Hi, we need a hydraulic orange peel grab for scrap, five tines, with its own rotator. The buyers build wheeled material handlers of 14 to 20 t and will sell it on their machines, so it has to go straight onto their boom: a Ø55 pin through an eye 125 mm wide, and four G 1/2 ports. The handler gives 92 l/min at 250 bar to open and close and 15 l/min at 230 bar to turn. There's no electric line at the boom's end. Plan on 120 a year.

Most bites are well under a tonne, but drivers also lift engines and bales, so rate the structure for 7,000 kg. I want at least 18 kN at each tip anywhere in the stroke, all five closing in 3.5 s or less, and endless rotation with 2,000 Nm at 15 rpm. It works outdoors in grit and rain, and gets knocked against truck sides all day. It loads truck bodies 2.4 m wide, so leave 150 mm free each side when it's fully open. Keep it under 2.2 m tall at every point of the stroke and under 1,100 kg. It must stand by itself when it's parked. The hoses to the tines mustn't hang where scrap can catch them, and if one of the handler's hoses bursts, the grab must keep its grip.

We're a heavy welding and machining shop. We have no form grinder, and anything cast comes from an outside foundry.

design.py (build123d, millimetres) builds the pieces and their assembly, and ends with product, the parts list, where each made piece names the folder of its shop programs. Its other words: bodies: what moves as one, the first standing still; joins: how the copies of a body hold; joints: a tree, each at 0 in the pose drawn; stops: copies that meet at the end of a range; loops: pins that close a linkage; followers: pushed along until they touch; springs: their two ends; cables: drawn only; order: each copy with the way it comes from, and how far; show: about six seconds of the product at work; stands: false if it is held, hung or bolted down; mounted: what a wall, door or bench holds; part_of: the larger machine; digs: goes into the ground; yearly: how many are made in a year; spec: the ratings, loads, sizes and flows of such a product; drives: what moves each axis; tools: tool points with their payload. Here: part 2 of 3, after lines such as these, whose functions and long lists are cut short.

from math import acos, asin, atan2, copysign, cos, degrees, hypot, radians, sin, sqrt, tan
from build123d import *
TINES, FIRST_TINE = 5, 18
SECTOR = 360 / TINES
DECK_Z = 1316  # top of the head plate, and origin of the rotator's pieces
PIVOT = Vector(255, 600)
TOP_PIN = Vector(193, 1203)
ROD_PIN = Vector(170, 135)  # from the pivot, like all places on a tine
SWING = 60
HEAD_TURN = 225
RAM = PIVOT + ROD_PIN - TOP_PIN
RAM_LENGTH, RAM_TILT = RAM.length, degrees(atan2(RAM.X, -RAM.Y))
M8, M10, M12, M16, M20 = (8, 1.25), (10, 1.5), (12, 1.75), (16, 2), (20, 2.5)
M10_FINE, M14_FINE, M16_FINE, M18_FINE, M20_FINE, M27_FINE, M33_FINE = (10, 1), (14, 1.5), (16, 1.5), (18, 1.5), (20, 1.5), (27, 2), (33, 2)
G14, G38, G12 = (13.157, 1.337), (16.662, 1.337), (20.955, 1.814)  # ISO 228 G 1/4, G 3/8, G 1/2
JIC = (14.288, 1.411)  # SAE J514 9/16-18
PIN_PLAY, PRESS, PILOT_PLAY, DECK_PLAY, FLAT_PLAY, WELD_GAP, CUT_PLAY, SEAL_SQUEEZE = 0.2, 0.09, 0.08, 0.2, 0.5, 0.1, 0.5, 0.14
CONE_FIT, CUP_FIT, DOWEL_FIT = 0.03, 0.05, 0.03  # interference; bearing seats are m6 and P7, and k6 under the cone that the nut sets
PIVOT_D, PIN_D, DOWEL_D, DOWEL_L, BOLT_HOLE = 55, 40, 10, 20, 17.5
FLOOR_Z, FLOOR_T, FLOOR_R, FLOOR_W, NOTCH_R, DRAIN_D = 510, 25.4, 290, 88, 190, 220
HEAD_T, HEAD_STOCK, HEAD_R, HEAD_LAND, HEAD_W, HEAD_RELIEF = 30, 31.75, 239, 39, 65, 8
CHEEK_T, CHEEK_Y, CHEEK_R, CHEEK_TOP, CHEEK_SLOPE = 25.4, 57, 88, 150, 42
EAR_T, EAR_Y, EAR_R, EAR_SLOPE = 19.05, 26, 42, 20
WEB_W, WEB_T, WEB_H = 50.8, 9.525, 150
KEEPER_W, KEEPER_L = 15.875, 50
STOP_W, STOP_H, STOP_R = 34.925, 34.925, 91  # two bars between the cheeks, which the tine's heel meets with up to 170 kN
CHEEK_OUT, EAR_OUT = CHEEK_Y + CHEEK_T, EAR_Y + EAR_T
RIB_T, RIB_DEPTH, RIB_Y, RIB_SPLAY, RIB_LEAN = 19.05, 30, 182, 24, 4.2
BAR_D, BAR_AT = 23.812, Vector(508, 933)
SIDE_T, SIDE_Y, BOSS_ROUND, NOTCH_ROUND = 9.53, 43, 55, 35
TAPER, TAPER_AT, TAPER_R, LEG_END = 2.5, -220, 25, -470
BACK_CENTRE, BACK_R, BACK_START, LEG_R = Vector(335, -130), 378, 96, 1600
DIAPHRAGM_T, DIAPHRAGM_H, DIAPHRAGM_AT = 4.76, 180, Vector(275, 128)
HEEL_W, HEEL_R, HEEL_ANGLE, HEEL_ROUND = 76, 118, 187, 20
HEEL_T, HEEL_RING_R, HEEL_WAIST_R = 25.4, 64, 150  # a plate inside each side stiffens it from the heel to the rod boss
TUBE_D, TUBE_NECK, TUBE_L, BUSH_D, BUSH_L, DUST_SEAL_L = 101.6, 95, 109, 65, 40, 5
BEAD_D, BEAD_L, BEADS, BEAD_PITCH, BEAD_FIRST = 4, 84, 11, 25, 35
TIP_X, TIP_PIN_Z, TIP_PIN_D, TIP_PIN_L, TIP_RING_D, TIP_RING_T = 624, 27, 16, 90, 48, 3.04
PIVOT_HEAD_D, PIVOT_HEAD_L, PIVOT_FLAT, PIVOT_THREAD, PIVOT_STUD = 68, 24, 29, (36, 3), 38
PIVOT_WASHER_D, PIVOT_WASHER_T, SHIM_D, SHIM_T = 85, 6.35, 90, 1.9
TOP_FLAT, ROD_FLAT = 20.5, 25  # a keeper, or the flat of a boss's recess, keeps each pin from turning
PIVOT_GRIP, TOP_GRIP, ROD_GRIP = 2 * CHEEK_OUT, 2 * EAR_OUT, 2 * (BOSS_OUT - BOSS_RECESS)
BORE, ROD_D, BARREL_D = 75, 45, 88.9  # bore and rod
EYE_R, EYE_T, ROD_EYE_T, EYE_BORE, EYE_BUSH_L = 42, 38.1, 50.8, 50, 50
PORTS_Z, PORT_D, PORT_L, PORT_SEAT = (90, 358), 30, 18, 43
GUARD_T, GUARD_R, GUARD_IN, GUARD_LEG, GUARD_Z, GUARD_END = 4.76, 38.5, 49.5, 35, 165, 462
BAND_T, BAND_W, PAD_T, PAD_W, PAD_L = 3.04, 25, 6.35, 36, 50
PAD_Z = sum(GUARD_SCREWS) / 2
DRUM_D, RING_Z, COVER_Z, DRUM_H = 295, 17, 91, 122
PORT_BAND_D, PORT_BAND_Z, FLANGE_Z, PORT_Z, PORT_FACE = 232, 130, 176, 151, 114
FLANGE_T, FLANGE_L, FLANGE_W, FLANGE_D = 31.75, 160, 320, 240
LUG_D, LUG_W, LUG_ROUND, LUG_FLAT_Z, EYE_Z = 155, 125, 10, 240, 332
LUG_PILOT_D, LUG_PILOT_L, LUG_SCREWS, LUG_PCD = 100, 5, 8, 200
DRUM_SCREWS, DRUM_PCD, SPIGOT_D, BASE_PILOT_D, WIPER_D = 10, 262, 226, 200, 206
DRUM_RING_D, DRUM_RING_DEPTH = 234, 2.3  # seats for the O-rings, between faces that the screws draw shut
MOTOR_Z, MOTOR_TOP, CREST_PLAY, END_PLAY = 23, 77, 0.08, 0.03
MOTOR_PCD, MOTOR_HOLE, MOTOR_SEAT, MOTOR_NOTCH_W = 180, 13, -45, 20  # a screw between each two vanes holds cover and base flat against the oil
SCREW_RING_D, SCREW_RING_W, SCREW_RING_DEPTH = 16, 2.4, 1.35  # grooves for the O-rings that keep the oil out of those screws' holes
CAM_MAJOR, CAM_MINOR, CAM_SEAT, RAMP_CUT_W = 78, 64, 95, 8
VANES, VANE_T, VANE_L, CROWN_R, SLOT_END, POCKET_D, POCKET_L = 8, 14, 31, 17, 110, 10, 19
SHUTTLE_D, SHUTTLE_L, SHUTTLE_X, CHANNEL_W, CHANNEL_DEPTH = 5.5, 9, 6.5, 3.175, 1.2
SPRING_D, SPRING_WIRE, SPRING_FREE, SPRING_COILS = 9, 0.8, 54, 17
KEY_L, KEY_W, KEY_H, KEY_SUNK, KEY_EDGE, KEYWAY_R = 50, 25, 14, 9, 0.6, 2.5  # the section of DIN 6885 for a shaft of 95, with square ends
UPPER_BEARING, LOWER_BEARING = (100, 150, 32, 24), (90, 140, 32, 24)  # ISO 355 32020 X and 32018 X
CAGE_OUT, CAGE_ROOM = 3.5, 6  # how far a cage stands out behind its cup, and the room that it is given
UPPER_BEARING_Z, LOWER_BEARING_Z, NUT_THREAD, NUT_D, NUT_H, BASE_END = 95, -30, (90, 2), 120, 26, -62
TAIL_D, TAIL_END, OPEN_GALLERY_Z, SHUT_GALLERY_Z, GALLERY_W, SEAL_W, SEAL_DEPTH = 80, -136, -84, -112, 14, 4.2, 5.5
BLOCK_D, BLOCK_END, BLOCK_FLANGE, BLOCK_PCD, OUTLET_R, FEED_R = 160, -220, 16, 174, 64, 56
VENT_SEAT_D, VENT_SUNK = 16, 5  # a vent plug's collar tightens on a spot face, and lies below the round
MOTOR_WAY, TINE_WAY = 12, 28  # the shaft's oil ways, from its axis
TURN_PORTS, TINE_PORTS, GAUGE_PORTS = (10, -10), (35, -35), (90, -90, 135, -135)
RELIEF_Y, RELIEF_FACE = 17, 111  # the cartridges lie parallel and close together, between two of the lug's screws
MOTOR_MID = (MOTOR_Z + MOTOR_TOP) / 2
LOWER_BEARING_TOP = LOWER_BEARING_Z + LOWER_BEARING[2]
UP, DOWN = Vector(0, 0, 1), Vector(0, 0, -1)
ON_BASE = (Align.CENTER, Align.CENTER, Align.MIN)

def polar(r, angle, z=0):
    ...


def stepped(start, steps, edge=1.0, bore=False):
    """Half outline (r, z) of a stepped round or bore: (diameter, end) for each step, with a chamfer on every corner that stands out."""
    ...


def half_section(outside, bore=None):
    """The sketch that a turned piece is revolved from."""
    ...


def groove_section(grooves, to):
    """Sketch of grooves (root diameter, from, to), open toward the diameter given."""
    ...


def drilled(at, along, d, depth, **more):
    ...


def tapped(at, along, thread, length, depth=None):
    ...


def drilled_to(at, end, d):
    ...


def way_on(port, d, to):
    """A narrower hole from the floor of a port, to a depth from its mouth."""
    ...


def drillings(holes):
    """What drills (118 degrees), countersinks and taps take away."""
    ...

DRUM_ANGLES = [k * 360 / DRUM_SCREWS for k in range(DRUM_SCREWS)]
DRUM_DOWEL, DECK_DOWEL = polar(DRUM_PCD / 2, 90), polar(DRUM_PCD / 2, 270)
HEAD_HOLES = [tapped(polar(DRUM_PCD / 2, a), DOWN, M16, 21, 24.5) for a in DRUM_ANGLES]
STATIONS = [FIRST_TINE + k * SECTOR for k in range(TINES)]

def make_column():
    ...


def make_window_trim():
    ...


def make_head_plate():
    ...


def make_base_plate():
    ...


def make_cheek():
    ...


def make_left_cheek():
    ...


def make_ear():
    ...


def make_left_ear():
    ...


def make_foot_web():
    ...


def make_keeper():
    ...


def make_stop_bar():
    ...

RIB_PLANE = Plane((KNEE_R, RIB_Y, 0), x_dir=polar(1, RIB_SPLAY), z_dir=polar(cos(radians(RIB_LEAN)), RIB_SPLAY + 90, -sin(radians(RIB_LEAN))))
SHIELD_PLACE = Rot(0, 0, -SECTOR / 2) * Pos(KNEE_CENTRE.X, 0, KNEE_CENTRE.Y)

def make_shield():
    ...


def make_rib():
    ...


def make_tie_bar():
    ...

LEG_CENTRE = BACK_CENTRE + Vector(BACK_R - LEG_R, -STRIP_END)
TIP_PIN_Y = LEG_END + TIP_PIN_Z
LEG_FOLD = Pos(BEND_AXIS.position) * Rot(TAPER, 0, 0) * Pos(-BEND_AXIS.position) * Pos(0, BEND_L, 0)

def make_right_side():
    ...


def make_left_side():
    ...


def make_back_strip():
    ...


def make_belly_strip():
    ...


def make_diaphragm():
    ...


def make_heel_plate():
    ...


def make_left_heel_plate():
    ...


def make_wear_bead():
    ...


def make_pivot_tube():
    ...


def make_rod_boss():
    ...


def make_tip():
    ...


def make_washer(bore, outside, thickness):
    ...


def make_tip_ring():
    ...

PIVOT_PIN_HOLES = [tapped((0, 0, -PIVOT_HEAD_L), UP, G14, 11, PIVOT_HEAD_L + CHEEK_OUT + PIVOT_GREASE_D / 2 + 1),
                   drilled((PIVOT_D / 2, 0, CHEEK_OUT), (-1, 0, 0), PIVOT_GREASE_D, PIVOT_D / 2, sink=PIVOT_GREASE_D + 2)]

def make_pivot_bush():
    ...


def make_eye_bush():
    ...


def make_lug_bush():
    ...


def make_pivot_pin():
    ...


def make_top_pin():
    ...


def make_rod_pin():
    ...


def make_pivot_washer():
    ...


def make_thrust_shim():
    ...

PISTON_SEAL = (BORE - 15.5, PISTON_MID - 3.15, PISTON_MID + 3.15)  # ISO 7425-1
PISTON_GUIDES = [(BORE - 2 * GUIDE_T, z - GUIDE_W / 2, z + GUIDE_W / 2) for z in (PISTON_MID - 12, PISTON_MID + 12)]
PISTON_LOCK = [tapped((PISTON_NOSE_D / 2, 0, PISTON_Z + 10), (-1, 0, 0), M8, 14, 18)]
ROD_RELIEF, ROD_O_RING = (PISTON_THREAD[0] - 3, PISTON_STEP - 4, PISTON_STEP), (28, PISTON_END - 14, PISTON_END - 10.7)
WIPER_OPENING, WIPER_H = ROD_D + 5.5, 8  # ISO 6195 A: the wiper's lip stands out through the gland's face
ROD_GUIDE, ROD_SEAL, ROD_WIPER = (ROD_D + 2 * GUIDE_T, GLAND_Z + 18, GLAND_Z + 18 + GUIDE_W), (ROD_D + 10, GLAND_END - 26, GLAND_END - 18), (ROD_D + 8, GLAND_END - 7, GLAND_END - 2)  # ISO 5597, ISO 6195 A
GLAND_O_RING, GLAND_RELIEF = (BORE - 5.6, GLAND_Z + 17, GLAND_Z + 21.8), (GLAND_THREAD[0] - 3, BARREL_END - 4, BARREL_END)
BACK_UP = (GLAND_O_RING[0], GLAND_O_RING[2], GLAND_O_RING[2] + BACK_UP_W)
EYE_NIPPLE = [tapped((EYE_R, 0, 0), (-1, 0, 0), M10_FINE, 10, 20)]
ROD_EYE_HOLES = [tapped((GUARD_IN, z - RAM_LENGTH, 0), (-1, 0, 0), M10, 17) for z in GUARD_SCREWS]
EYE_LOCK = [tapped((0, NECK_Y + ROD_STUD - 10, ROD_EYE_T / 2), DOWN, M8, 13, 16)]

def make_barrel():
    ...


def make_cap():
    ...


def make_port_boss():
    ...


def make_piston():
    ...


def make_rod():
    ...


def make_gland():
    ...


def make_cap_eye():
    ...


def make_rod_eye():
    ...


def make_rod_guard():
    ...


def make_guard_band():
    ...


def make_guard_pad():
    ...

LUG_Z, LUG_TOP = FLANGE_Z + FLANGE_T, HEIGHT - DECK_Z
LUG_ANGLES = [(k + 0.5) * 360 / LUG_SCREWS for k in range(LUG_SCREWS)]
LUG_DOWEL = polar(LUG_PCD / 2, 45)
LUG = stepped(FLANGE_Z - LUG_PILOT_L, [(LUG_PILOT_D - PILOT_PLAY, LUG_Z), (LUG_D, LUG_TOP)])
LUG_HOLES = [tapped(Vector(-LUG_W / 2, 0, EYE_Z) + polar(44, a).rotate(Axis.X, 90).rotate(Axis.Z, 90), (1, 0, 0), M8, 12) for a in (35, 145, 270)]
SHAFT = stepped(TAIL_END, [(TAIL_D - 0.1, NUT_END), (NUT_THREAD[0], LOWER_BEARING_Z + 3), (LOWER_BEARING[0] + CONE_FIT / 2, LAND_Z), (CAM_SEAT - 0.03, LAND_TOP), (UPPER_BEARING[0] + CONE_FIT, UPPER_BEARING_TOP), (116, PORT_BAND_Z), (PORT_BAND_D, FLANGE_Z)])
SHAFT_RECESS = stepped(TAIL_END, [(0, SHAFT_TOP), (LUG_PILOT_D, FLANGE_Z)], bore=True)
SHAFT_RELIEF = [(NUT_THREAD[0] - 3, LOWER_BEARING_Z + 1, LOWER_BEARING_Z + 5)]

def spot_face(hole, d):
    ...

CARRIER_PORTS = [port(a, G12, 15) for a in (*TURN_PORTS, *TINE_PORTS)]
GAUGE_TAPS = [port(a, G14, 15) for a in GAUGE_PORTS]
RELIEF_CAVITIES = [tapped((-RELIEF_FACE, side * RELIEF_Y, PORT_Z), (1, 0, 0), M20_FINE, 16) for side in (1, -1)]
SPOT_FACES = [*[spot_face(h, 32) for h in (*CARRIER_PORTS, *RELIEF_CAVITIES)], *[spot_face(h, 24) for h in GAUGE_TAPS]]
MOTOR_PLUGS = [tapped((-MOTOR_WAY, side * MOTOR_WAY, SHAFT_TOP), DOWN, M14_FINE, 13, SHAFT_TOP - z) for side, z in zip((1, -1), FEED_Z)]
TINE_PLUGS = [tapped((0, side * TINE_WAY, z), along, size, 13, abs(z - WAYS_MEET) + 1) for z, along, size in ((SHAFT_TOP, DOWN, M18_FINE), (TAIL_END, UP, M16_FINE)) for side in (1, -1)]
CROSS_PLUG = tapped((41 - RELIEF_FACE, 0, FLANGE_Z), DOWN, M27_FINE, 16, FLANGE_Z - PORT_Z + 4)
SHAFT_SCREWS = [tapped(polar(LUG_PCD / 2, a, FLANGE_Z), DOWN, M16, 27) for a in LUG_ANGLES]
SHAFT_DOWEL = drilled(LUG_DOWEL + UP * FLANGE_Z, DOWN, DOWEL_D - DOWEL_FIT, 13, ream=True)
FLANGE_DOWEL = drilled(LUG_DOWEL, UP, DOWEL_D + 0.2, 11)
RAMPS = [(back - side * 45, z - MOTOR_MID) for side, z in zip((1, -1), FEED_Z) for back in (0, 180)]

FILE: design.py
OIL_WAYS = [
    *[drilled(polar(CAM_SEAT / 2, a, MOTOR_MID + z), polar(-1, a), 8, CAM_SEAT / 2 + 1) for a, z in RAMPS],
    *[drilled((0, side * TAIL_D / 2, z), (0, -side, 0), 12, TAIL_D / 2 - TINE_WAY) for side, z in ((1, SHUT_GALLERY_Z), (-1, OPEN_GALLERY_Z))],
    *[drilled_to(polar(PORT_FACE - 15, a, PORT_Z), (4 - MOTOR_WAY, side * (MOTOR_WAY - 3), PORT_Z), 11) for a, side in zip(TURN_PORTS, (1, -1))],
    *[drilled_to(polar(PORT_FACE - 10, a, PORT_Z), (0, side * TINE_WAY, PORT_Z), 11) for a, side in zip(TINE_PORTS, (1, -1))],
    *[drilled(h["at"], h["along"], 10, PORT_FACE - 3 - (TINE_WAY if abs(a) == 90 else sqrt(2) * MOTOR_WAY)) for h, a in zip(GAUGE_TAPS, GAUGE_PORTS)],
    *[drilled(h["at"], h["along"], 15, 54, ream=True) for h in RELIEF_CAVITIES],
    *[drilled(h["at"], h["along"], 11, RELIEF_FACE - MOTOR_WAY - 2) for h in RELIEF_CAVITIES],
]
SHAFT_TAPS = [*CARRIER_PORTS, *GAUGE_TAPS, *RELIEF_CAVITIES, *MOTOR_PLUGS, *TINE_PLUGS, CROSS_PLUG, *SHAFT_SCREWS]


def flange_outline():
    with BuildSketch() as sketch:
        Rectangle(FLANGE_L, FLANGE_W)
        Circle(FLANGE_D / 2)
        fillet(sketch.vertices().filter_by(lambda v: abs(v.Y) > FLANGE_L / 4), 10)
    return sketch.sketch


def make_lug_flange():
    with BuildPart() as part:
        extrude(flange_outline(), amount=FLANGE_T)
        Hole(LUG_PILOT_D / 2)
        with Locations(*[polar(LUG_PCD / 2, a) for a in LUG_ANGLES]):
            Hole(BOLT_HOLE / 2)
        add(drillings([FLANGE_DOWEL]), mode=Mode.SUBTRACT)
    return part.part


def make_lug():
    with BuildPart() as part:
        revolve(half_section([*LUG[:-2], (LUG_D / 2, LUG_TOP)]), Axis.Z)
        fillet(part.edges().filter_by(GeomType.CIRCLE).sort_by(Axis.Z)[-1], LUG_ROUND)
        with Locations(*[(side * LUG_W, 0, LUG_FLAT_Z) for side in (1, -1)]):
            Box(LUG_W, LUG_D, LUG_TOP, align=ON_BASE, mode=Mode.SUBTRACT)
        with Locations(Plane.YZ * Pos(0, EYE_Z)):
            Hole(BUSH_D / 2)
        add(drillings(LUG_HOLES), mode=Mode.SUBTRACT)
    return part.part


def keyway_outline():
    with BuildSketch() as sketch:
        RectangleRounded(KEY_L + 2 * KEYWAY_R, KEY_W, KEYWAY_R)
    return sketch.sketch


def make_rotator_shaft():
    with BuildPart() as part:
        revolve(half_section(SHAFT, SHAFT_RECESS), Axis.Z)
        revolve(groove_section(SHAFT_RELIEF, CAM_SEAT), Axis.Z, mode=Mode.SUBTRACT)
        for side in (1, -1):
            floor = Plane((side * (CAM_SEAT / 2 - KEY_SUNK), 0, MOTOR_MID), x_dir=UP, z_dir=(side, 0, 0))
            extrude(floor * keyway_outline(), amount=KEY_H, dir=floor.z_dir, mode=Mode.SUBTRACT)
        for hole in (*SHAFT_TAPS, SHAFT_DOWEL, *SPOT_FACES, *OIL_WAYS):
            add(drillings([hole]), mode=Mode.SUBTRACT)
    return part.part


DWELL = 180 / VANES
CAM_R, CAM_H = CAM_MAJOR - CREST_PLAY, MOTOR_TOP - MOTOR_Z - END_PLAY
KEYWAY_TO = CAM_SEAT / 2 - KEY_SUNK + KEY_H + 0.4


def ramp_floor(angle, z):
    """The floor of a ramp's oil pocket: a chord from dwell to dwell, so that a vane slides only while both its flanks see one pressure."""
    turn = copysign(DWELL - 1, sin(radians(2 * angle)))
    crest, foot = polar(CAM_R, angle - turn, z), polar(CAM_MINOR, angle + turn, z)
    return Plane((crest + foot) / 2, x_dir=foot - crest, z_dir=(foot - crest).cross(UP * turn))


RAMP_FLOORS = [ramp_floor(*ramp) for ramp in RAMPS]
CAM_HOLES = [drilled(polar(CAM_SEAT / 2, *ramp) + floor.z_dir * 18, -floor.z_dir, 7, 21) for ramp, floor in zip(RAMPS, RAMP_FLOORS)]


def cam_outline(major=CAM_R):
    ramp = radians(90 - 2 * DWELL)
    r = (CAM_MINOR - major * cos(ramp)) / (1 - cos(ramp))
    crest, foot = polar(major, DWELL), polar(CAM_MINOR, 90 - DWELL)
    flank = polar(major - r, DWELL) + polar(r, 90 - DWELL)
    with BuildSketch() as sketch:
        with BuildLine():
            for turn in (0, 180):
                a, b, c, d, e, f, g = (p.rotate(Axis.Z, turn) for p in (Vector(crest.X, -crest.Y), crest, flank, foot, Vector(-foot.X, foot.Y), Vector(-flank.X, flank.Y), Vector(-crest.X, crest.Y)))
                RadiusArc(a, b, -major)
                RadiusArc(b, c, -r)
                Line(c, d)
                RadiusArc(d, e, -CAM_MINOR)
                Line(e, f)
                RadiusArc(f, g, -r)
        make_face()
    return sketch.sketch


def make_cam():  # with no form grinder, valleys and ramps are milled to size and polished, and the pressed vanes follow them
    with BuildPart() as part:
        extrude(cam_outline(), amount=CAM_H / 2, both=True)
        Hole(CAM_SEAT / 2)
        chamfer(part.edges().filter_by(GeomType.CIRCLE).filter_by(lambda e: e.is_closed), 0.5)
        with BuildSketch():
            RectangleRounded(2 * KEYWAY_TO, KEY_W, KEY_EDGE)
        extrude(amount=CAM_H, both=True, mode=Mode.SUBTRACT)
        with Locations(*RAMP_FLOORS):
            Box(CAM_R, RAMP_CUT_W, CAM_R - CAM_MINOR, align=ON_BASE, mode=Mode.SUBTRACT)
        add(drillings(CAM_HOLES), mode=Mode.SUBTRACT)
    return part.part


# A shuttle valve across each vane leads the higher of its flanks' pressures behind it, which holds its crown on the cam with up to 8.7 kN; the spring only starts it
VANE_W = VANE_T - 0.06
VANE_POCKET = drilled((VANE_L, 0, 0), (-1, 0, 0), POCKET_D, POCKET_L, flat=True)
VANE_HOLES = [drilled((SHUTTLE_X, VANE_T / 2, 0), (0, -1, 0), SHUTTLE_D - DOWEL_FIT, VANE_T + 2, ream=True), drilled((VANE_L - POCKET_L, 0, 0), (-1, 0, 0), 3, VANE_L - POCKET_L - SHUTTLE_X)]


def vane_outline():
    corner = CROWN_R - sqrt(CROWN_R**2 - (VANE_W / 2) ** 2)
    with BuildSketch() as sketch:
        with BuildLine():
            Polyline((corner, -VANE_W / 2), (VANE_L, -VANE_W / 2), (VANE_L, VANE_W / 2), (corner, VANE_W / 2))
            ThreePointArc((corner, VANE_W / 2), (0, 0), (corner, -VANE_W / 2))
        make_face()
    return sketch.sketch


def make_vane():
    with BuildPart() as part:
        extrude(vane_outline(), amount=CAM_H / 2, both=True)
        with Locations(*[(0, side * VANE_W / 2, 0) for side in (1, -1)]):  # channels feed the shuttle while it lies in the slot
            Box(2 * SHUTTLE_X, 2 * CHANNEL_DEPTH, CHANNEL_W, mode=Mode.SUBTRACT)
        for hole in (VANE_POCKET, *VANE_HOLES):
            add(drillings([hole]), mode=Mode.SUBTRACT)
    return part.part


def spring_length(nose):
    return SLOT_END - (nose + VANE_L - POCKET_L)


def make_vane_spring(nose):
    return make_washer(SPRING_D - 2 * SPRING_WIRE, SPRING_D, spring_length(nose))


def make_crest_spring():  # crest and valley springs are one spring, at its two fitted lengths
    return make_vane_spring(CAM_R)


def make_valley_spring():
    return make_vane_spring(CAM_MINOR)


SLOT_ANGLES = [DWELL + k * 2 * DWELL for k in range(VANES)]
DRUM_RING_SEATS = [(DRUM_RING_D, COVER_Z - DRUM_RING_DEPTH, COVER_Z), (DRUM_RING_D, RING_Z, RING_Z + DRUM_RING_DEPTH)]
# The ring's bore keeps its edges, since a chamfer would pass oil round the vanes; the spigots have the lead-in
RING = stepped(RING_Z, [(DRUM_D, COVER_Z)], 1.5), stepped(RING_Z, [
    (DRUM_RING_D, RING_Z + DRUM_RING_DEPTH), (SPIGOT_D, MOTOR_Z), (2 * CAM_MAJOR, MOTOR_TOP), (SPIGOT_D, COVER_Z - DRUM_RING_DEPTH), (DRUM_RING_D, COVER_Z)], 0, bore=True)
COVER = stepped(MOTOR_TOP, [(SPIGOT_D - PILOT_PLAY, COVER_Z), (DRUM_D, DRUM_H), (WIPER_D, DRUM_H + 5)]), stepped(MOTOR_TOP, [
    (CAM_SEAT + 0.2, UPPER_BEARING_Z - CAGE_ROOM), (UPPER_BEARING[1] - 10, UPPER_BEARING_Z), (UPPER_BEARING[1] - CUP_FIT, DRUM_H + 5)], 0.5, bore=True)
BASE = stepped(BASE_END, [(BASE_PILOT_D - DECK_PLAY, 0), (DRUM_D, RING_Z), (SPIGOT_D - PILOT_PLAY, MOTOR_Z)]), stepped(BASE_END, [
    (LOWER_BEARING[1] - CUP_FIT, LOWER_BEARING_TOP), (LOWER_BEARING[1] - 10, LOWER_BEARING_TOP + CAGE_ROOM), (CAM_SEAT + 0.2, MOTOR_Z)], 0.5, bore=True)
BLOCK_FLOOR = TAIL_END - 6
BLOCK = stepped(BLOCK_END, [(BLOCK_D, BASE_END - BLOCK_FLANGE), (BASE_PILOT_D - 2, BASE_END), (LOWER_BEARING[1] - CUP_FIT - PILOT_PLAY, BASE_END + 3)]), stepped(BLOCK_END, [(0, BLOCK_FLOOR), (TAIL_D, BASE_END + 3)], bore=True)


def seal_groove(shaft, z):
    return shaft + 2 * SEAL_DEPTH, z - SEAL_W / 2, z + SEAL_W / 2


COVER_SEAL, BASE_SEAL = seal_groove(CAM_SEAT, MOTOR_TOP + 5.5), seal_groove(CAM_SEAT, MOTOR_Z - 5.5)
# Both tine lines cross in galleries between seals of one size, and the room under the shaft's tail is vented, so the oil puts no thrust on the bearings
SWIVEL_SEALS = [seal_groove(TAIL_D, z) for z in (OPEN_GALLERY_Z + GALLERY_W, (OPEN_GALLERY_Z + SHUT_GALLERY_Z) / 2, SHUT_GALLERY_Z - GALLERY_W)]
GALLERIES = [(2 * r, z - GALLERY_W / 2, z + GALLERY_W / 2) for r, z in ((OUTLET_R - 1, OPEN_GALLERY_Z), (FEED_R - 2, SHUT_GALLERY_Z))]
DRUM_SEAT = DRUM_H - 20  # where the screws' heads bear
MOTOR_ANGLES = [a - DWELL for a in SLOT_ANGLES]
GREASE_ANGLE, GREASE_Z, GREASE_SEAT, GREASE_R = 342, 105, DRUM_D / 2 - 18, 88
BLOCK_ANGLES = [SLOT_ANGLES[n] for n in (1, 2, 4, 5, 7)]  # between the motor screws, so the distributor goes on one way only


def drum_holes(top, depth):
    """Clearance for the ten screws that hold the drum down."""
    return [drilled(polar(DRUM_PCD / 2, a, top), DOWN, BOLT_HOLE, depth + 1) for a in DRUM_ANGLES]


def motor_holes(top, depth):
    return [drilled(polar(MOTOR_PCD / 2, a, top), DOWN, MOTOR_HOLE, depth + 1) for a in MOTOR_ANGLES]


def dowel_hole(at, z, way, fit=-DOWEL_FIT):
    return drilled(at + UP * z, way, DOWEL_D - fit, 12, ream=True)


COVER_SINKS = [drilled(polar(DRUM_PCD / 2, a, DRUM_H), DOWN, 26, DRUM_H - DRUM_SEAT, flat=True) for a in DRUM_ANGLES]
GREASE_RECESS = drilled(polar(DRUM_D / 2, GREASE_ANGLE, GREASE_Z), polar(-1, GREASE_ANGLE), 19, DRUM_D / 2 - GREASE_SEAT, flat=True)
COVER_HOLES = [
    dowel_hole(DECK_DOWEL, COVER_Z, UP),
    tapped(polar(GREASE_SEAT, GREASE_ANGLE, GREASE_Z), polar(-1, GREASE_ANGLE), M10_FINE, 10, GREASE_SEAT - GREASE_R + 2),
    drilled(polar(GREASE_R, GREASE_ANGLE, DRUM_H + 5), DOWN, 4, DRUM_H + 5 - GREASE_Z),
]
RING_HOLES = [dowel_hole(DECK_DOWEL, COVER_Z, DOWN, DOWEL_FIT), dowel_hole(DRUM_DOWEL, RING_Z, UP, DOWEL_FIT)]
BASE_HOLES = [dowel_hole(DRUM_DOWEL, RING_Z, DOWN), dowel_hole(DECK_DOWEL, 0, UP), *[tapped(polar(BLOCK_PCD / 2, a, BASE_END), UP, M8, 17) for a in BLOCK_ANGLES]]
MOTOR_TAPS = [tapped(polar(MOTOR_PCD / 2, a, MOTOR_TOP), UP, M12, 21) for a in MOTOR_ANGLES]
# Grease goes in above the lower bearing and through its rollers; it leaves, with any oil that passes a seal, by a vent plug that lets nothing in
GREASE_PORT = tapped(polar(DRUM_D / 2, GREASE_ANGLE, RING_Z / 2), polar(-1, GREASE_ANGLE), M10_FINE, 9, 18)
GREASE_WAY = way_on(GREASE_PORT, 7, (DRUM_D - LOWER_BEARING[1]) / 2 + 9)
WEEP_HOLE = tapped(polar(BASE_PILOT_D / 2 - VENT_SUNK, FIRST_TINE, -HEAD_T - 10), polar(-1, FIRST_TINE), M10_FINE, 12, 28)
WEEP_SEAT = spot_face(WEEP_HOLE, VENT_SEAT_D)
SHUT_OUTLETS, OPEN_OUTLETS = ([tapped(polar(OUTLET_R, a + side * SECTOR / 4, BLOCK_END), UP, G38, 15) for a in STATIONS] for side in (1, -1))
VALVE_CAVITY = tapped((0, 0, BLOCK_END), UP, M27_FINE, 17)
VALVE_BORES = [drilled((0, 0, BLOCK_END), UP, d, depth, ream=True) for d, depth in ((23, 47), (20, 66))]
PILOT_Z, SUPPLY_Z, LOAD_Z = BLOCK_END + 26, BLOCK_END + 43, BLOCK_END + 62  # the valve's three ports


def block_hole(angle, z, thread, length, to, sunk=0):
    return tapped(polar(BLOCK_D / 2 - sunk, angle, z), polar(-1, angle), thread, length, BLOCK_D / 2 - sunk - to)


BLOCK_PLUGS = [*[block_hole(a + SECTOR / 4, LOAD_Z, M10_FINE, 9.5, 7) for a in STATIONS], block_hole(STATIONS[1] - SECTOR / 4, PILOT_Z, M10_FINE, 9.5, 8)]
FEED_PLUGS = [tapped(polar(FEED_R, FIRST_TINE, BLOCK_END), UP, M14_FINE, 13, SHUT_GALLERY_Z - BLOCK_END + 4), block_hole(FIRST_TINE, SUPPLY_Z, M14_FINE, 13, 8)]
TAIL_VENT = block_hole(STATIONS[2], BLOCK_FLOOR + 5, M10_FINE, 12, TAIL_D / 2 - 3, VENT_SUNK)
TAIL_VENT_SEAT = spot_face(TAIL_VENT, VENT_SEAT_D)
BLOCK_WAYS = [way_on(h, 12, z - BLOCK_END) for outlets, z in ((SHUT_OUTLETS, LOAD_Z + 3), (OPEN_OUTLETS, OPEN_GALLERY_Z)) for h in outlets]
BLOCK_SCREWS = [drilled(polar(BLOCK_PCD / 2, a, BASE_END), DOWN, 9, BLOCK_FLANGE + 1) for a in BLOCK_ANGLES]
BLOCK_TAPS = [VALVE_CAVITY, *SHUT_OUTLETS, *OPEN_OUTLETS, *BLOCK_PLUGS, *FEED_PLUGS, TAIL_VENT]


def slot_outline():
    """Sketch of the vane slots, all in one."""
    with BuildSketch() as sketch:
        for angle in SLOT_ANGLES[: VANES // 2]:
            Rectangle(2 * SLOT_END, VANE_T, rotation=angle)
    return sketch.sketch


def screw_ring_grooves():
    """Sketch of a groove round each motor screw."""
    with BuildSketch() as sketch:
        with PolarLocations(MOTOR_PCD / 2, VANES):
            Circle(SCREW_RING_D / 2 + SCREW_RING_W)
            Circle(SCREW_RING_D / 2, mode=Mode.SUBTRACT)
    return sketch.sketch


def screw_notches():
    """Sketch of the notches in the base's hub, in which the motor screws' heads lie."""
    with BuildSketch() as sketch:
        with PolarLocations((MOTOR_PCD + MOTOR_NOTCH_W) / 2, VANES):
            SlotCenterToCenter(MOTOR_NOTCH_W, MOTOR_NOTCH_W)
    return sketch.sketch


def make_vane_ring():
    with BuildPart() as part:
        revolve(half_section(*RING), Axis.Z)
        extrude(slot_outline(), amount=DRUM_H, mode=Mode.SUBTRACT)
        add(drillings([*drum_holes(COVER_Z, COVER_Z - RING_Z), *motor_holes(MOTOR_TOP, MOTOR_TOP - MOTOR_Z), *RING_HOLES]), mode=Mode.SUBTRACT)
    return part.part


def make_rotator_cover():
    with BuildPart() as part:
        revolve(half_section(*COVER), Axis.Z)
        revolve(groove_section([COVER_SEAL], TAIL_D), Axis.Z, mode=Mode.SUBTRACT)
        extrude(Pos(0, 0, MOTOR_TOP) * screw_ring_grooves(), amount=SCREW_RING_DEPTH, dir=UP, mode=Mode.SUBTRACT)
        for holes in (drum_holes(DRUM_H, DRUM_H - COVER_Z), MOTOR_TAPS, [*COVER_SINKS, GREASE_RECESS], *[[h] for h in COVER_HOLES]):
            add(drillings(holes), mode=Mode.SUBTRACT)
    return part.part


def make_rotator_base():
    with BuildPart() as part:
        revolve(half_section(*BASE), Axis.Z)
        revolve(groove_section([BASE_SEAL], TAIL_D), Axis.Z, mode=Mode.SUBTRACT)
        extrude(Pos(0, 0, MOTOR_Z) * screw_ring_grooves(), amount=SCREW_RING_DEPTH, dir=DOWN, mode=Mode.SUBTRACT)
        extrude(Pos(0, 0, BASE_END) * screw_notches(), amount=MOTOR_SEAT - BASE_END, dir=UP, mode=Mode.SUBTRACT)
        add(drillings([*drum_holes(RING_Z, RING_Z), *motor_holes(MOTOR_Z, MOTOR_Z - MOTOR_SEAT), *BASE_HOLES, GREASE_PORT, WEEP_HOLE]), mode=Mode.SUBTRACT)
        add(drillings([GREASE_WAY, WEEP_SEAT]), mode=Mode.SUBTRACT)
    return part.part


def make_distributor():
    with BuildPart() as part:
        revolve(half_section(*BLOCK), Axis.Z)
        revolve(groove_section([*SWIVEL_SEALS, *GALLERIES], TAIL_D / 2), Axis.Z, mode=Mode.SUBTRACT)
        for hole in (*BLOCK_SCREWS, *VALVE_BORES, *BLOCK_WAYS, *BLOCK_TAPS, TAIL_VENT_SEAT):
            add(drillings([hole]), mode=Mode.SUBTRACT)
    return part.part


# ---------------------------------------------------------------- bought parts

def hexagon(across_flats):
    with BuildSketch() as sketch:
        RegularPolygon(across_flats / 2, 6, major_radius=False)
    return sketch.sketch


def make_socket_screw(d, length):
    head, key = {8: (13, 6), 10: (16, 8), 12: (18, 10), 16: (24, 14)}[d]
    with BuildPart() as part:
        revolve(half_section(stepped(-length, [(d, 0), (head, d)], 0.6)), Axis.Z)
        extrude(Pos(0, 0, d) * hexagon(key), amount=-0.55 * d, mode=Mode.SUBTRACT)
    return part.part


def make_end_screw():
    with BuildPart() as part:
        revolve(half_section(stepped(-30, [(M16[0], 0)], 0.6)[:2] + [(M16[0] / 2, 0)]), Axis.Z)
        extrude(hexagon(24), amount=10)
    return part.part


def make_plug(d, length, key):
    with BuildPart() as part:
        revolve(half_section(stepped(-length, [(d, 0)], 0.6)), Axis.Z)
        extrude(hexagon(key), amount=-0.4 * length, mode=Mode.SUBTRACT)
    return part.part


def make_vent_plug():  # the outside of DIN 908 M10 x 1
    with BuildPart() as part:
        revolve(half_section(stepped(-8, [(M10_FINE[0], 0), (14, 3)], 0.3)), Axis.Z)
        extrude(Pos(0, 0, 3) * hexagon(5), amount=-5, mode=Mode.SUBTRACT)
        Hole(1.5)
    return part.part


def make_gauge_plug():
    with BuildPart() as part:
        revolve(half_section(stepped(-12, [(G14[0], 0), (19, 5)], 0.6)), Axis.Z)
        extrude(Pos(0, 0, 5) * hexagon(6), amount=-6, mode=Mode.SUBTRACT)
    return part.part


def make_locknut(d, across_flats, body, height):
    with BuildPart() as part:
        extrude(hexagon(across_flats), amount=body)
        Cylinder(0.47 * across_flats, height, align=ON_BASE)
        Hole(d / 2)
    return part.part


def make_shaft_nut():
    with BuildPart() as part:
        Cylinder(NUT_D / 2, NUT_H - 8, align=ON_BASE)
        Cylinder(NUT_D / 2 - 6, NUT_H, align=ON_BASE)
        Hole(NUT_THREAD[0] / 2)
        with PolarLocations(NUT_D / 2, 4):
            Box(8, 10, 2 * NUT_H, mode=Mode.SUBTRACT)
    return part.part


def make_pin(d, length):
    with BuildPart() as part:
        revolve(half_section(stepped(0, [(d, length)])), Axis.Z)
    return part.part


def make_spring_pin():  # holds the tip to both sides, and is driven in after welding; drawn without its slit
    return make_washer(TIP_PIN_D - 6, TIP_PIN_D, TIP_PIN_L)


def make_key():
    with BuildPart() as part:
        Box(KEY_L, KEY_W, KEY_H, align=ON_BASE)
        chamfer(part.edges().filter_by(Axis.X), KEY_EDGE)
    return part.part


def make_grease_nipple(thread, across_flats):
    with BuildPart() as part:
        revolve(half_section([(thread[0] / 2, -5.5), (thread[0] / 2, 0), (2.5, 0), (2.5, 7.5), (3.25, 9), (3.25, 10.5), (2, 12)]), Axis.Z)
        extrude(hexagon(across_flats), amount=4)
    return part.part


def make_funnel_nipple():
    with BuildPart() as part:
        extrude(hexagon(11), amount=3)
        Cylinder(M10_FINE[0] / 2, 6.5, align=(Align.CENTER, Align.CENTER, Align.MAX))
        with Locations((0, 0, 1)):
            Cone(1.25, 3, 2, align=ON_BASE, mode=Mode.SUBTRACT)
    return part.part


def make_shuttle_valve():
    with BuildPart() as part:
        revolve(half_section(stepped(-SHUTTLE_L / 2, [(SHUTTLE_D, -1.5), (SHUTTLE_D - 1, 1.5), (SHUTTLE_D, SHUTTLE_L / 2)], 0.3)), Axis.Z)
        with Locations(*[(0, 0, side * SHUTTLE_L / 2) for side in (1, -1)]):
            Cylinder(1.25, 4, mode=Mode.SUBTRACT)
    return part.part


def make_o_ring(bore, cord):
    with BuildPart() as part:
        Torus((bore + cord) / 2, cord / 2)
    return part.part


def make_guide_ring(groove, runs_on):
    root, z0, z1 = groove
    return make_washer(min(root, runs_on), max(root, runs_on), z1 - z0)


def make_seal(groove, runs_on):
    """A seal as sold, before its lip is squeezed by the face that it runs on."""
    (root, z0, z1), lip = groove, groove[0] + (runs_on - groove[0]) / (1 - SEAL_SQUEEZE)
    heel, width = (root + lip) / 2, 0.9 * (z1 - z0)
    with BuildPart() as part:
        with BuildSketch(Plane.XZ):
            Polygon((root / 2, 0), (heel / 2, 0), (lip / 2, 0.4 * width), (lip / 2, 0.6 * width), (heel / 2, width), (root / 2, width), align=None)
        revolve(axis=Axis.Z)
    return part.part

def make_rod_wiper():
    (root, z0, z1), neck = ROD_WIPER, WIPER_OPENING / 2 - 0.25
    with BuildPart() as part:
        with BuildSketch(Plane.XZ):
            Polygon((ROD_D / 2 + 0.7, 0), (root / 2, 0), (root / 2, z1 - z0), (neck, z1 - z0), (ROD_D / 2 + 0.3, WIPER_H), (ROD_D / 2 - 0.9, WIPER_H), (ROD_D / 2 + 0.7, z1 - z0), align=None)
        revolve(axis=Axis.Z)
    return part.part


def raceway(size):
    bore, outside, _, cup = size
    return (outside / 2 - 10.5, 0), (outside / 2 - 3.5, cup)


def make_cup(size):
    with BuildPart() as part:
        revolve(half_section(stepped(0, [(size[1], size[3])]), raceway(size)), Axis.Z)
    return part.part


def make_cone(size):  # with its rollers and cage as one body
    (r0, _), (r1, z1) = raceway(size)
    with BuildPart() as part:
        cage = [(r0 - 6, 0), (r0 - 6, -CAGE_OUT), (r0 - 2, -CAGE_OUT)]
        revolve(half_section([*cage, (r0 - 0.05, 0), (r1 - 0.05, z1), (size[0] / 2 + 12, size[2] - 3), (size[0] / 2 + 12, size[2])], stepped(0, [(size[0], size[2])], 1.5, bore=True)), Axis.Z)
    return part.part


def make_port_adapter():
    with BuildPart() as part:
        revolve(half_section([(G12[0] / 2, -12), (G12[0] / 2, 12), (11, 12), (11, 25), (9, 30)]), Axis.Z)
        extrude(hexagon(27), amount=12)
        Hole(6)
    return part.part


def make_relief_valve():
    with BuildPart() as part:
        revolve(half_section([(7.45, -52), (7.45, -48), (5.5, -48), (5.5, -34), (7.45, -34), (7.45, -13), (M20_FINE[0] / 2, -13), (M20_FINE[0] / 2, 0)]), Axis.Z)
        extrude(hexagon(26), amount=10)
        extrude(Pos(0, 0, 10) * hexagon(6), amount=-5, mode=Mode.SUBTRACT)
    return part.part


def make_check_valve():  # drawn without its poppet
    wide, nose = (h["d"] / 2 - 0.05 for h in VALVE_BORES)
    lands = [(nose, -56), (nose, -50), (7.5, -50), (7.5, -36), (wide, -36), (wide, -31), (9, -31), (9, -21), (wide, -21), (wide, -14)]
    with BuildPart() as part:
        revolve(half_section([*lands, (M27_FINE[0] / 2, -14), (M27_FINE[0] / 2, 0), (12, 0), (12, 45), (5, 45), (5, 55)]), Axis.Z)
        extrude(hexagon(32), amount=20)
        with Locations((0, 0, -56)):
            Cylinder(6, 18, align=ON_BASE, mode=Mode.SUBTRACT)
        with Locations((0, 0, BLOCK_END - SUPPLY_Z)):
            Cylinder(4, 24, rotation=(90, 0, 0), mode=Mode.SUBTRACT)
            Cylinder(4, 24, rotation=(0, 90, 0), mode=Mode.SUBTRACT)
    return part.part


NUT_SEAT, JIC_L, HOSE_END_L, ELBOW_H, ELBOW_L = 12, 9, 43, 22, 50
JIC_NOSE = [(JIC[0] / 2, JIC_L), (6, JIC_L), (3.8, JIC_L + 2.9)]  # the cone of 37 degrees, from the rim of the nut


def make_stud_adapter():
    with BuildPart() as part:
        revolve(half_section([(G38[0] / 2, -12), (G38[0] / 2, 0), (JIC[0] / 2, 0), *[(r, z + NUT_SEAT) for r, z in JIC_NOSE]]), Axis.Z)
        extrude(hexagon(22), amount=9)
        Hole(JIC_NOSE[-1][0])
    return part.part


def make_hose_end():
    with BuildPart() as part:
        extrude(hexagon(19), amount=16)
        revolve(half_section([(7, 16), (7, 19), (10.5, 19), (10.5, HOSE_END_L)]), Axis.Z)
        revolve(half_section([(JIC[0] / 2, 0), *JIC_NOSE, (JIC_NOSE[-1][0], HOSE_END_L)]), Axis.Z, mode=Mode.SUBTRACT)
    return part.part


def make_hose_elbow():
    with BuildPart() as part:
        revolve(half_section([(G38[0] / 2, -12), (G38[0] / 2, 0), (9.5, 0), (9.5, ELBOW_H + 9.5)]), Axis.Z)
        extrude(hexagon(22), amount=8)
        with Locations(Plane.YZ * Pos(0, ELBOW_H)):
            Cylinder(8, 23, align=ON_BASE)
            with Locations((0, 0, 23)):
                Cylinder(10.5, ELBOW_L - 23, align=ON_BASE)
            Cylinder(4, ELBOW_L, align=ON_BASE, mode=Mode.SUBTRACT)
        with Locations((0, 0, -12)):
            Cylinder(4.5, ELBOW_H + 17, align=ON_BASE, mode=Mode.SUBTRACT)
    return part.part


# ---------------------------------------------------------------- places

def upright(at):
    """For a plate that stands in a station's plane; its z points to -y."""
    return Pos(at.X, 0, at.Y) * Rot(90, 0, 0)


def mouth(hole, out=0):
    """For a screw, plug or fitting in a hole: its z points out."""
    return Location(Plane(hole["at"] - hole["along"] * out, z_dir=-hole["along"]))


def everywhere(*places):
    return [Rot(0, 0, a) * place for a in STATIONS for place in places]


def both_sides(place=Location()):
    return [place, Rot(0, 180, 0) * place]


FLIP = Rot(180, 0, 0)
DECK = Pos(0, 0, DECK_Z)
HEAD = DECK * Rot(0, 0, HEAD_TURN)
TINE = upright(PIVOT)
STOPS = [TINE * Rot(0, 0, HEEL_ANGLE - swing) * Pos(STOP_R, side * (HEEL_W + STOP_H) / 2, 0) for swing, side in ((0, 1), (SWING, -1))]
TOP = upright(TOP_PIN)
KNUCKLE = upright(PIVOT + ROD_PIN)
CYLINDER = Location(Plane((TOP_PIN.X, 0, TOP_PIN.Y), x_dir=(cos(radians(RAM_TILT)), 0, sin(radians(RAM_TILT))), z_dir=(RAM.X, 0, RAM.Y)))
CAP_EYE, ROD_EYE = CYLINDER * Rot(90, 0, 0), CYLINDER * Pos(0, 0, RAM_LENGTH) * Rot(90, 0, 0)
PORTS = [CYLINDER * Location(Plane((-PORT_SEAT, 0, z), x_dir=UP, z_dir=(-1, 0, 0))) for z in PORTS_Z]
PAD = CYLINDER * Location(Plane((GUARD_IN + GUARD_T, 0, PAD_Z), x_dir=UP, z_dir=(1, 0, 0)))
PIVOT_PIN_PLACE = TINE * Pos(0, 0, CHEEK_OUT) * Rot(0, 180, 0)
RIBS = [SHIELD_PLACE * Location(RIB_PLANE), SHIELD_PLACE * Location(Plane(*[Vector(v.X, -v.Y, v.Z) for v in (RIB_PLANE.offset(RIB_T).origin, RIB_PLANE.x_dir, -RIB_PLANE.z_dir)]))]
TIP_RING_AT = Pos(0, 0, SIDE_Y) * LEG_FOLD * Pos(TIP_X, TIP_PIN_Y, SIDE_T)
TIP_RINGS = [TIP_RING_AT, Pos(TIP_RING_AT.position.X, TIP_RING_AT.position.Y, -TIP_RING_AT.position.Z) * Rot(180 - TAPER, 0, 0)]
BEAD_PLACES = [Pos(LEG_CENTRE + polar(LEG_R + BEAD_D / 2, -degrees((BEAD_FIRST + k * BEAD_PITCH) / LEG_R))) for k in range(BEADS)]
WEB_X = (CHEEK_OUT + WEB_W / 2 * cos(radians(SECTOR / 2))) / sin(radians(SECTOR / 2))
VANE_NOSES = [CAM_R if abs(cos(radians(a - HEAD_TURN))) > 0.5 else CAM_MINOR for a in SLOT_ANGLES]
VANE_PLACES = [DECK * Rot(0, 0, a) * Pos(nose, 0, MOTOR_MID) for a, nose in zip(SLOT_ANGLES, VANE_NOSES)]
SPRINGS = [(nose, DECK * Rot(0, 0, a) * Pos(SLOT_END, 0, MOTOR_MID) * Rot(0, -90, 0)) for a, nose in zip(SLOT_ANGLES, VANE_NOSES)]
UPPER_CUP, LOWER_CUP = Pos(0, 0, UPPER_BEARING_Z), Pos(0, 0, LOWER_BEARING_TOP) * FLIP
DOWELS = [HEAD * Pos(LUG_DOWEL + UP * FLANGE_Z), DECK * Pos(DECK_DOWEL + UP * COVER_Z), DECK * Pos(DRUM_DOWEL + UP * RING_Z), DECK * Pos(DECK_DOWEL)]
KEEPERS = [TINE * Pos(0, -PIVOT_FLAT - FLAT_PLAY - KEEPER_W / 2, CHEEK_OUT + KEEPER_W / 2), TOP * Pos(0, TOP_FLAT + FLAT_PLAY + KEEPER_W / 2, EAR_OUT + KEEPER_W / 2)]
ADAPTERS = everywhere(PORTS[1] * Pos(0, 0, PORT_L)) + [DECK * mouth(h) for h in (*SHUT_OUTLETS, *OPEN_OUTLETS)]


def in_groove(groove):
    return Pos(0, 0, groove[1])


def mid_groove(groove):
    return Pos(0, 0, (groove[1] + groove[2]) / 2)


def copies(piece, places):
    return [place * piece for place in places]


if __name__ == "__main__":
    assembly = Compound(children=[
        HEAD * make_lug(),  # Lug-1
        HEAD * Pos(0, 0, FLANGE_Z) * make_lug_flange(),  # Lug flange-1
        HEAD * Pos(0, 0, EYE_Z) * Rot(0, 90, 0) * make_lug_bush(),  # Lug bush-1
        *copies(make_socket_screw(16, 55), [HEAD * mouth(h, FLANGE_T) for h in SHAFT_SCREWS]),  # Lug screw
        HEAD * make_rotator_shaft(),  # Rotator shaft-1
        *copies(make_port_adapter(), [HEAD * mouth(h) for h in CARRIER_PORTS]),  # Port adapter
        *copies(make_gauge_plug(), [HEAD * mouth(h) for h in GAUGE_TAPS]),  # Gauge plug
        *copies(make_relief_valve(), [HEAD * mouth(h) for h in RELIEF_CAVITIES]),  # Relief valve
        *copies(make_plug(10, 8, 5), [DECK * mouth(h) for h in BLOCK_PLUGS]),  # Plug M10
        *copies(make_plug(14, 10, 7), [HEAD * mouth(h) for h in MOTOR_PLUGS] + [DECK * mouth(h, -1) for h in FEED_PLUGS]),  # Plug M14
        *copies(make_plug(16, 10, 8), [HEAD * mouth(h) for h in TINE_PLUGS[2:]]),  # Plug M16
        *copies(make_plug(18, 10, 8), [HEAD * mouth(h) for h in TINE_PLUGS[:2]]),  # Plug M18
        HEAD * mouth(CROSS_PLUG, -0.5) * make_plug(27, 12, 17),  # Plug M27-1
        *copies(make_key(), [HEAD * Rot(0, 0, a) * Pos(CAM_SEAT / 2 - KEY_SUNK, 0, MOTOR_MID) * Rot(0, 90, 0) for a in (0, 180)]),  # Key
        HEAD * Pos(0, 0, MOTOR_MID) * make_cam(),  # Cam-1
        HEAD * UPPER_CUP * make_cone(UPPER_BEARING),  # Upper bearing cone-1
        DECK * UPPER_CUP * make_cup(UPPER_BEARING),  # Upper bearing cup-1
        HEAD * LOWER_CUP * make_cone(LOWER_BEARING),  # Lower bearing cone-1
        DECK * LOWER_CUP * make_cup(LOWER_BEARING),  # Lower bearing cup-1
        HEAD * Pos(0, 0, LOWER_BEARING_Z - NUT_H) * make_shaft_nut(),  # Shaft nut-1
        DECK * make_rotator_cover(),  # Rotator cover-1
        DECK * make_vane_ring(),  # Vane ring-1
        DECK * make_rotator_base(),  # Rotator base-1
        *copies(make_vane(), VANE_PLACES),  # Vane
        *copies(make_shuttle_valve(), [place * Pos(SHUTTLE_X, 0, 0) * Rot(90, 0, 0) for place in VANE_PLACES]),  # Shuttle valve
        *copies(make_crest_spring(), [place for nose, place in SPRINGS if nose == CAM_R]),  # Crest spring
        *copies(make_valley_spring(), [place for nose, place in SPRINGS if nose == CAM_MINOR]),  # Valley spring
        *copies(make_pin(DOWEL_D, DOWEL_L), [place * Pos(0, 0, -DOWEL_L / 2) for place in DOWELS]),  # Dowel
        *copies(make_o_ring(SPIGOT_D, 3), [DECK * mid_groove(g) for g in DRUM_RING_SEATS]),  # Drum O-ring
        DECK * in_groove(COVER_SEAL) * make_seal(COVER_SEAL, CAM_SEAT),  # Upper motor seal-1
        DECK * in_groove(BASE_SEAL) * make_seal(BASE_SEAL, CAM_SEAT),  # Lower motor seal-1
        DECK * Pos(0, 0, DRUM_H) * make_washer(WIPER_D - 6, WIPER_D + 16, PORT_BAND_Z - DRUM_H + 1),  # Face wiper-1
        *copies(make_socket_screw(16, 120), [DECK * mouth(h, DRUM_SEAT) for h in HEAD_HOLES]),  # Drum screw
        *copies(make_socket_screw(12, 140), [DECK * mouth(h, MOTOR_TOP - MOTOR_SEAT) for h in MOTOR_TAPS]),  # Motor screw
        *copies(make_o_ring(SCREW_RING_D, 1.8), [DECK * Pos(polar(MOTOR_PCD / 2, a, z)) for z in (MOTOR_TOP + SCREW_RING_DEPTH / 2, MOTOR_Z - SCREW_RING_DEPTH / 2) for a in MOTOR_ANGLES]),  # Screw O-ring
        DECK * mouth(GREASE_PORT) * make_funnel_nipple(),  # Bearing nipple-1
        *copies(make_vent_plug(), [DECK * mouth(h) for h in (WEEP_HOLE, TAIL_VENT)]),  # Vent plug
        DECK * make_distributor(),  # Distributor-1
        *copies(make_seal(SWIVEL_SEALS[0], TAIL_D), [DECK * in_groove(g) for g in SWIVEL_SEALS]),  # Swivel seal
        DECK * mouth(VALVE_CAVITY) * make_check_valve(),  # Check valve-1
        *copies(make_socket_screw(8, 30), [DECK * mouth(h, BLOCK_FLANGE) for h in BASE_HOLES[2:]]),  # Distributor screw
        Rot(0, 0, FIRST_TINE) * Pos(0, 0, FLOOR_Z) * make_column(),  # Column-1
        DECK * make_head_plate(),  # Head plate-1
        Pos(0, 0, FLOOR_Z - FLOOR_T) * make_base_plate(),  # Base plate-1
        *copies(make_cheek(), everywhere(TINE * Pos(0, 0, CHEEK_Y))),  # Cheek
        *copies(make_left_cheek(), everywhere(TINE * Pos(0, 0, -CHEEK_Y))),  # Left cheek
        *copies(make_ear(), everywhere(TOP * Pos(0, 0, EAR_Y))),  # Ear
        *copies(make_left_ear(), everywhere(TOP * Pos(0, 0, -EAR_Y))),  # Left ear
        *copies(make_foot_web(), everywhere(Rot(0, 0, -SECTOR / 2) * Pos(WEB_X, 0, FLOOR_Z))),  # Foot web
        *copies(make_keeper(), everywhere(*KEEPERS)),  # Keeper
        *copies(make_stop_bar(), everywhere(*STOPS)),  # Stop bar
        *copies(make_window_trim(), everywhere(Pos(0, 0, FLOOR_Z))),  # Window trim
        *copies(make_rib(), everywhere(*RIBS)),  # Rib
        *copies(make_shield(), everywhere(SHIELD_PLACE)),  # Shield
        *copies(make_tie_bar(), everywhere(Pos(BAR_AT.X, 0, BAR_AT.Y))),  # Tie bar
        *copies(make_right_side(), everywhere(TINE * Pos(0, 0, SIDE_Y))),  # Right side
        *copies(make_left_side(), everywhere(TINE * Pos(0, 0, -SIDE_Y))),  # Left side
        *copies(make_back_strip(), everywhere(TINE)),  # Back strip
        *copies(make_belly_strip(), everywhere(TINE)),  # Belly strip
        *copies(make_diaphragm(), everywhere(TINE * Pos(DIAPHRAGM_AT) * Rot(0, 90, 0))),  # Diaphragm
        *copies(make_heel_plate(), everywhere(TINE * Pos(0, 0, SIDE_Y - HEEL_T))),  # Heel plate
        *copies(make_left_heel_plate(), everywhere(TINE * Pos(0, 0, HEEL_T - SIDE_Y))),  # Left heel plate
        *copies(make_pivot_tube(), everywhere(TINE)),  # Pivot tube
        *copies(make_rod_boss(), everywhere(*[KNUCKLE * p for p in both_sides()])),  # Rod boss
        *copies(make_tip(), everywhere(Pos(PIVOT.X + TIP_X, 0, PIVOT.Y + LEG_END))),  # Tip
        *copies(make_tip_ring(), everywhere(*[TINE * place for place in TIP_RINGS])),  # Tip ring
        *copies(make_spring_pin(), everywhere(TINE * Pos(TIP_X, TIP_PIN_Y, -TIP_PIN_L / 2))),  # Tip pin
        *copies(make_wear_bead(), everywhere(*[TINE * place for place in BEAD_PLACES])),  # Wear bead
        *copies(make_pivot_bush(), everywhere(*[TINE * p for p in both_sides(Pos(0, 0, (TUBE_L - BUSH_L) / 2 - DUST_SEAL_L - 1))])),  # Pivot bush
        *copies(make_seal((BUSH_D, 0, DUST_SEAL_L), PIVOT_D - PIN_PLAY), everywhere(*[TINE * p for p in both_sides(Pos(0, 0, TUBE_L / 2 - DUST_SEAL_L - 1))])),  # Dust seal
        *copies(make_thrust_shim(), everywhere(*[TINE * p for p in both_sides(Pos(0, 0, CHEEK_Y - SHIM_T))])),  # Thrust shim
        *copies(make_pivot_pin(), everywhere(PIVOT_PIN_PLACE)),  # Pivot pin
        *copies(make_pivot_washer(), everywhere(PIVOT_PIN_PLACE * Pos(0, 0, PIVOT_GRIP))),  # Pivot washer
        *copies(make_locknut(36, 55, 20, 26), everywhere(PIVOT_PIN_PLACE * Pos(0, 0, PIVOT_GRIP + PIVOT_WASHER_T))),  # Pivot nut
        *copies(make_top_pin(), everywhere(TOP * FLIP * Pos(0, 0, -EAR_OUT))),  # Top pin
        *copies(make_washer(21, 50, 6), everywhere(TOP * FLIP * Pos(0, 0, EAR_OUT))),  # Top washer
        *copies(make_locknut(20, 30, 18, 24), everywhere(TOP * FLIP * Pos(0, 0, EAR_OUT + 6))),  # Top nut
        *copies(make_rod_pin(), everywhere(KNUCKLE * Pos(0, 0, -ROD_GRIP / 2))),  # Rod pin
        *copies(make_washer(17, 50, 3), everywhere(KNUCKLE * Pos(0, 0, ROD_GRIP / 2))),  # End washer
        *copies(make_end_screw(), everywhere(KNUCKLE * Pos(0, 0, ROD_GRIP / 2 + 3))),  # End screw
        *copies(make_barrel(), everywhere(CYLINDER)),  # Barrel
        *copies(make_cap(), everywhere(CYLINDER)),  # Cap
        *copies(make_cap_eye(), everywhere(CAP_EYE)),  # Cap eye
        *copies(make_port_boss(), everywhere(*PORTS)),  # Port boss
        *copies(make_gland(), everywhere(CYLINDER)),  # Gland
        *copies(make_o_ring(69, 3.5), everywhere(CYLINDER * mid_groove(GLAND_O_RING))),  # Gland O-ring
        *copies(make_guide_ring(BACK_UP, BORE), everywhere(CYLINDER * in_groove(BACK_UP))),  # Back-up ring
        *copies(make_guide_ring(ROD_GUIDE, ROD_D), everywhere(CYLINDER * in_groove(ROD_GUIDE))),  # Rod guide ring
        *copies(make_seal(ROD_SEAL, ROD_D - 0.04), everywhere(CYLINDER * in_groove(ROD_SEAL))),  # Rod seal
        *copies(make_rod_wiper(), everywhere(CYLINDER * in_groove(ROD_WIPER))),  # Rod wiper
        *copies(make_rod(), everywhere(CYLINDER)),  # Rod
        *copies(make_rod_eye(), everywhere(ROD_EYE)),  # Rod eye
        *copies(make_piston(), everywhere(CYLINDER)),  # Piston
        *copies(make_seal(PISTON_SEAL, BORE), everywhere(CYLINDER * in_groove(PISTON_SEAL))),  # Piston seal
        *copies(make_guide_ring(PISTON_GUIDES[0], BORE - 0.04), everywhere(*[CYLINDER * in_groove(g) for g in PISTON_GUIDES])),  # Piston guide ring
        *copies(make_o_ring(28, 2.5), everywhere(CYLINDER * mid_groove(ROD_O_RING))),  # Piston O-ring
        *copies(make_plug(8, 10, 4), everywhere(CYLINDER * mouth(PISTON_LOCK[0], -1))),  # Piston lock screw
        *copies(make_plug(8, 8, 4), everywhere(ROD_EYE * mouth(EYE_LOCK[0], 8 - (ROD_EYE_T - M33_FINE[0]) / 2))),  # Eye lock screw
        *copies(make_eye_bush(), everywhere(CAP_EYE, ROD_EYE)),  # Eye bush
        *copies(make_rod_guard(), everywhere(CYLINDER)),  # Rod guard
        *copies(make_guard_band(), everywhere(CYLINDER * Pos(0, 0, GUARD_Z))),  # Guard band
        *copies(make_guard_pad(), everywhere(PAD)),  # Guard pad
        *copies(make_socket_screw(10, 25), everywhere(*[ROD_EYE * mouth(h, GUARD_T + PAD_T) for h in ROD_EYE_HOLES])),  # Guard screw
        *copies(make_grease_nipple(M10_FINE, 11), everywhere(CAP_EYE * mouth(EYE_NIPPLE[0]), ROD_EYE * mouth(EYE_NIPPLE[0])) + [DECK * mouth(COVER_HOLES[1])]),  # Grease nipple
        *copies(make_grease_nipple(G14, 14), everywhere(PIVOT_PIN_PLACE * mouth(PIVOT_PIN_HOLES[0]))),  # Pivot nipple
        *copies(make_hose_elbow(), everywhere(PORTS[0] * Pos(0, 0, PORT_L))),  # Hose elbow
        *copies(make_stud_adapter(), ADAPTERS),  # Stud adapter
        *copies(make_hose_end(), [place * Pos(0, 0, NUT_SEAT) for place in ADAPTERS]),  # Hose end
    ])

# ---------------------------------------------------------------- product

BLUE, RUST, DARK = "#3272a8 paint", "#8a5843 paint", "blackened steel"
S355, WEAR, C45, ALLOY, CASE = "structural steel S355", "wear steel 450 HB", "steel C45", "alloy steel 42CrMo4", "case-hardening steel 16MnCr5"
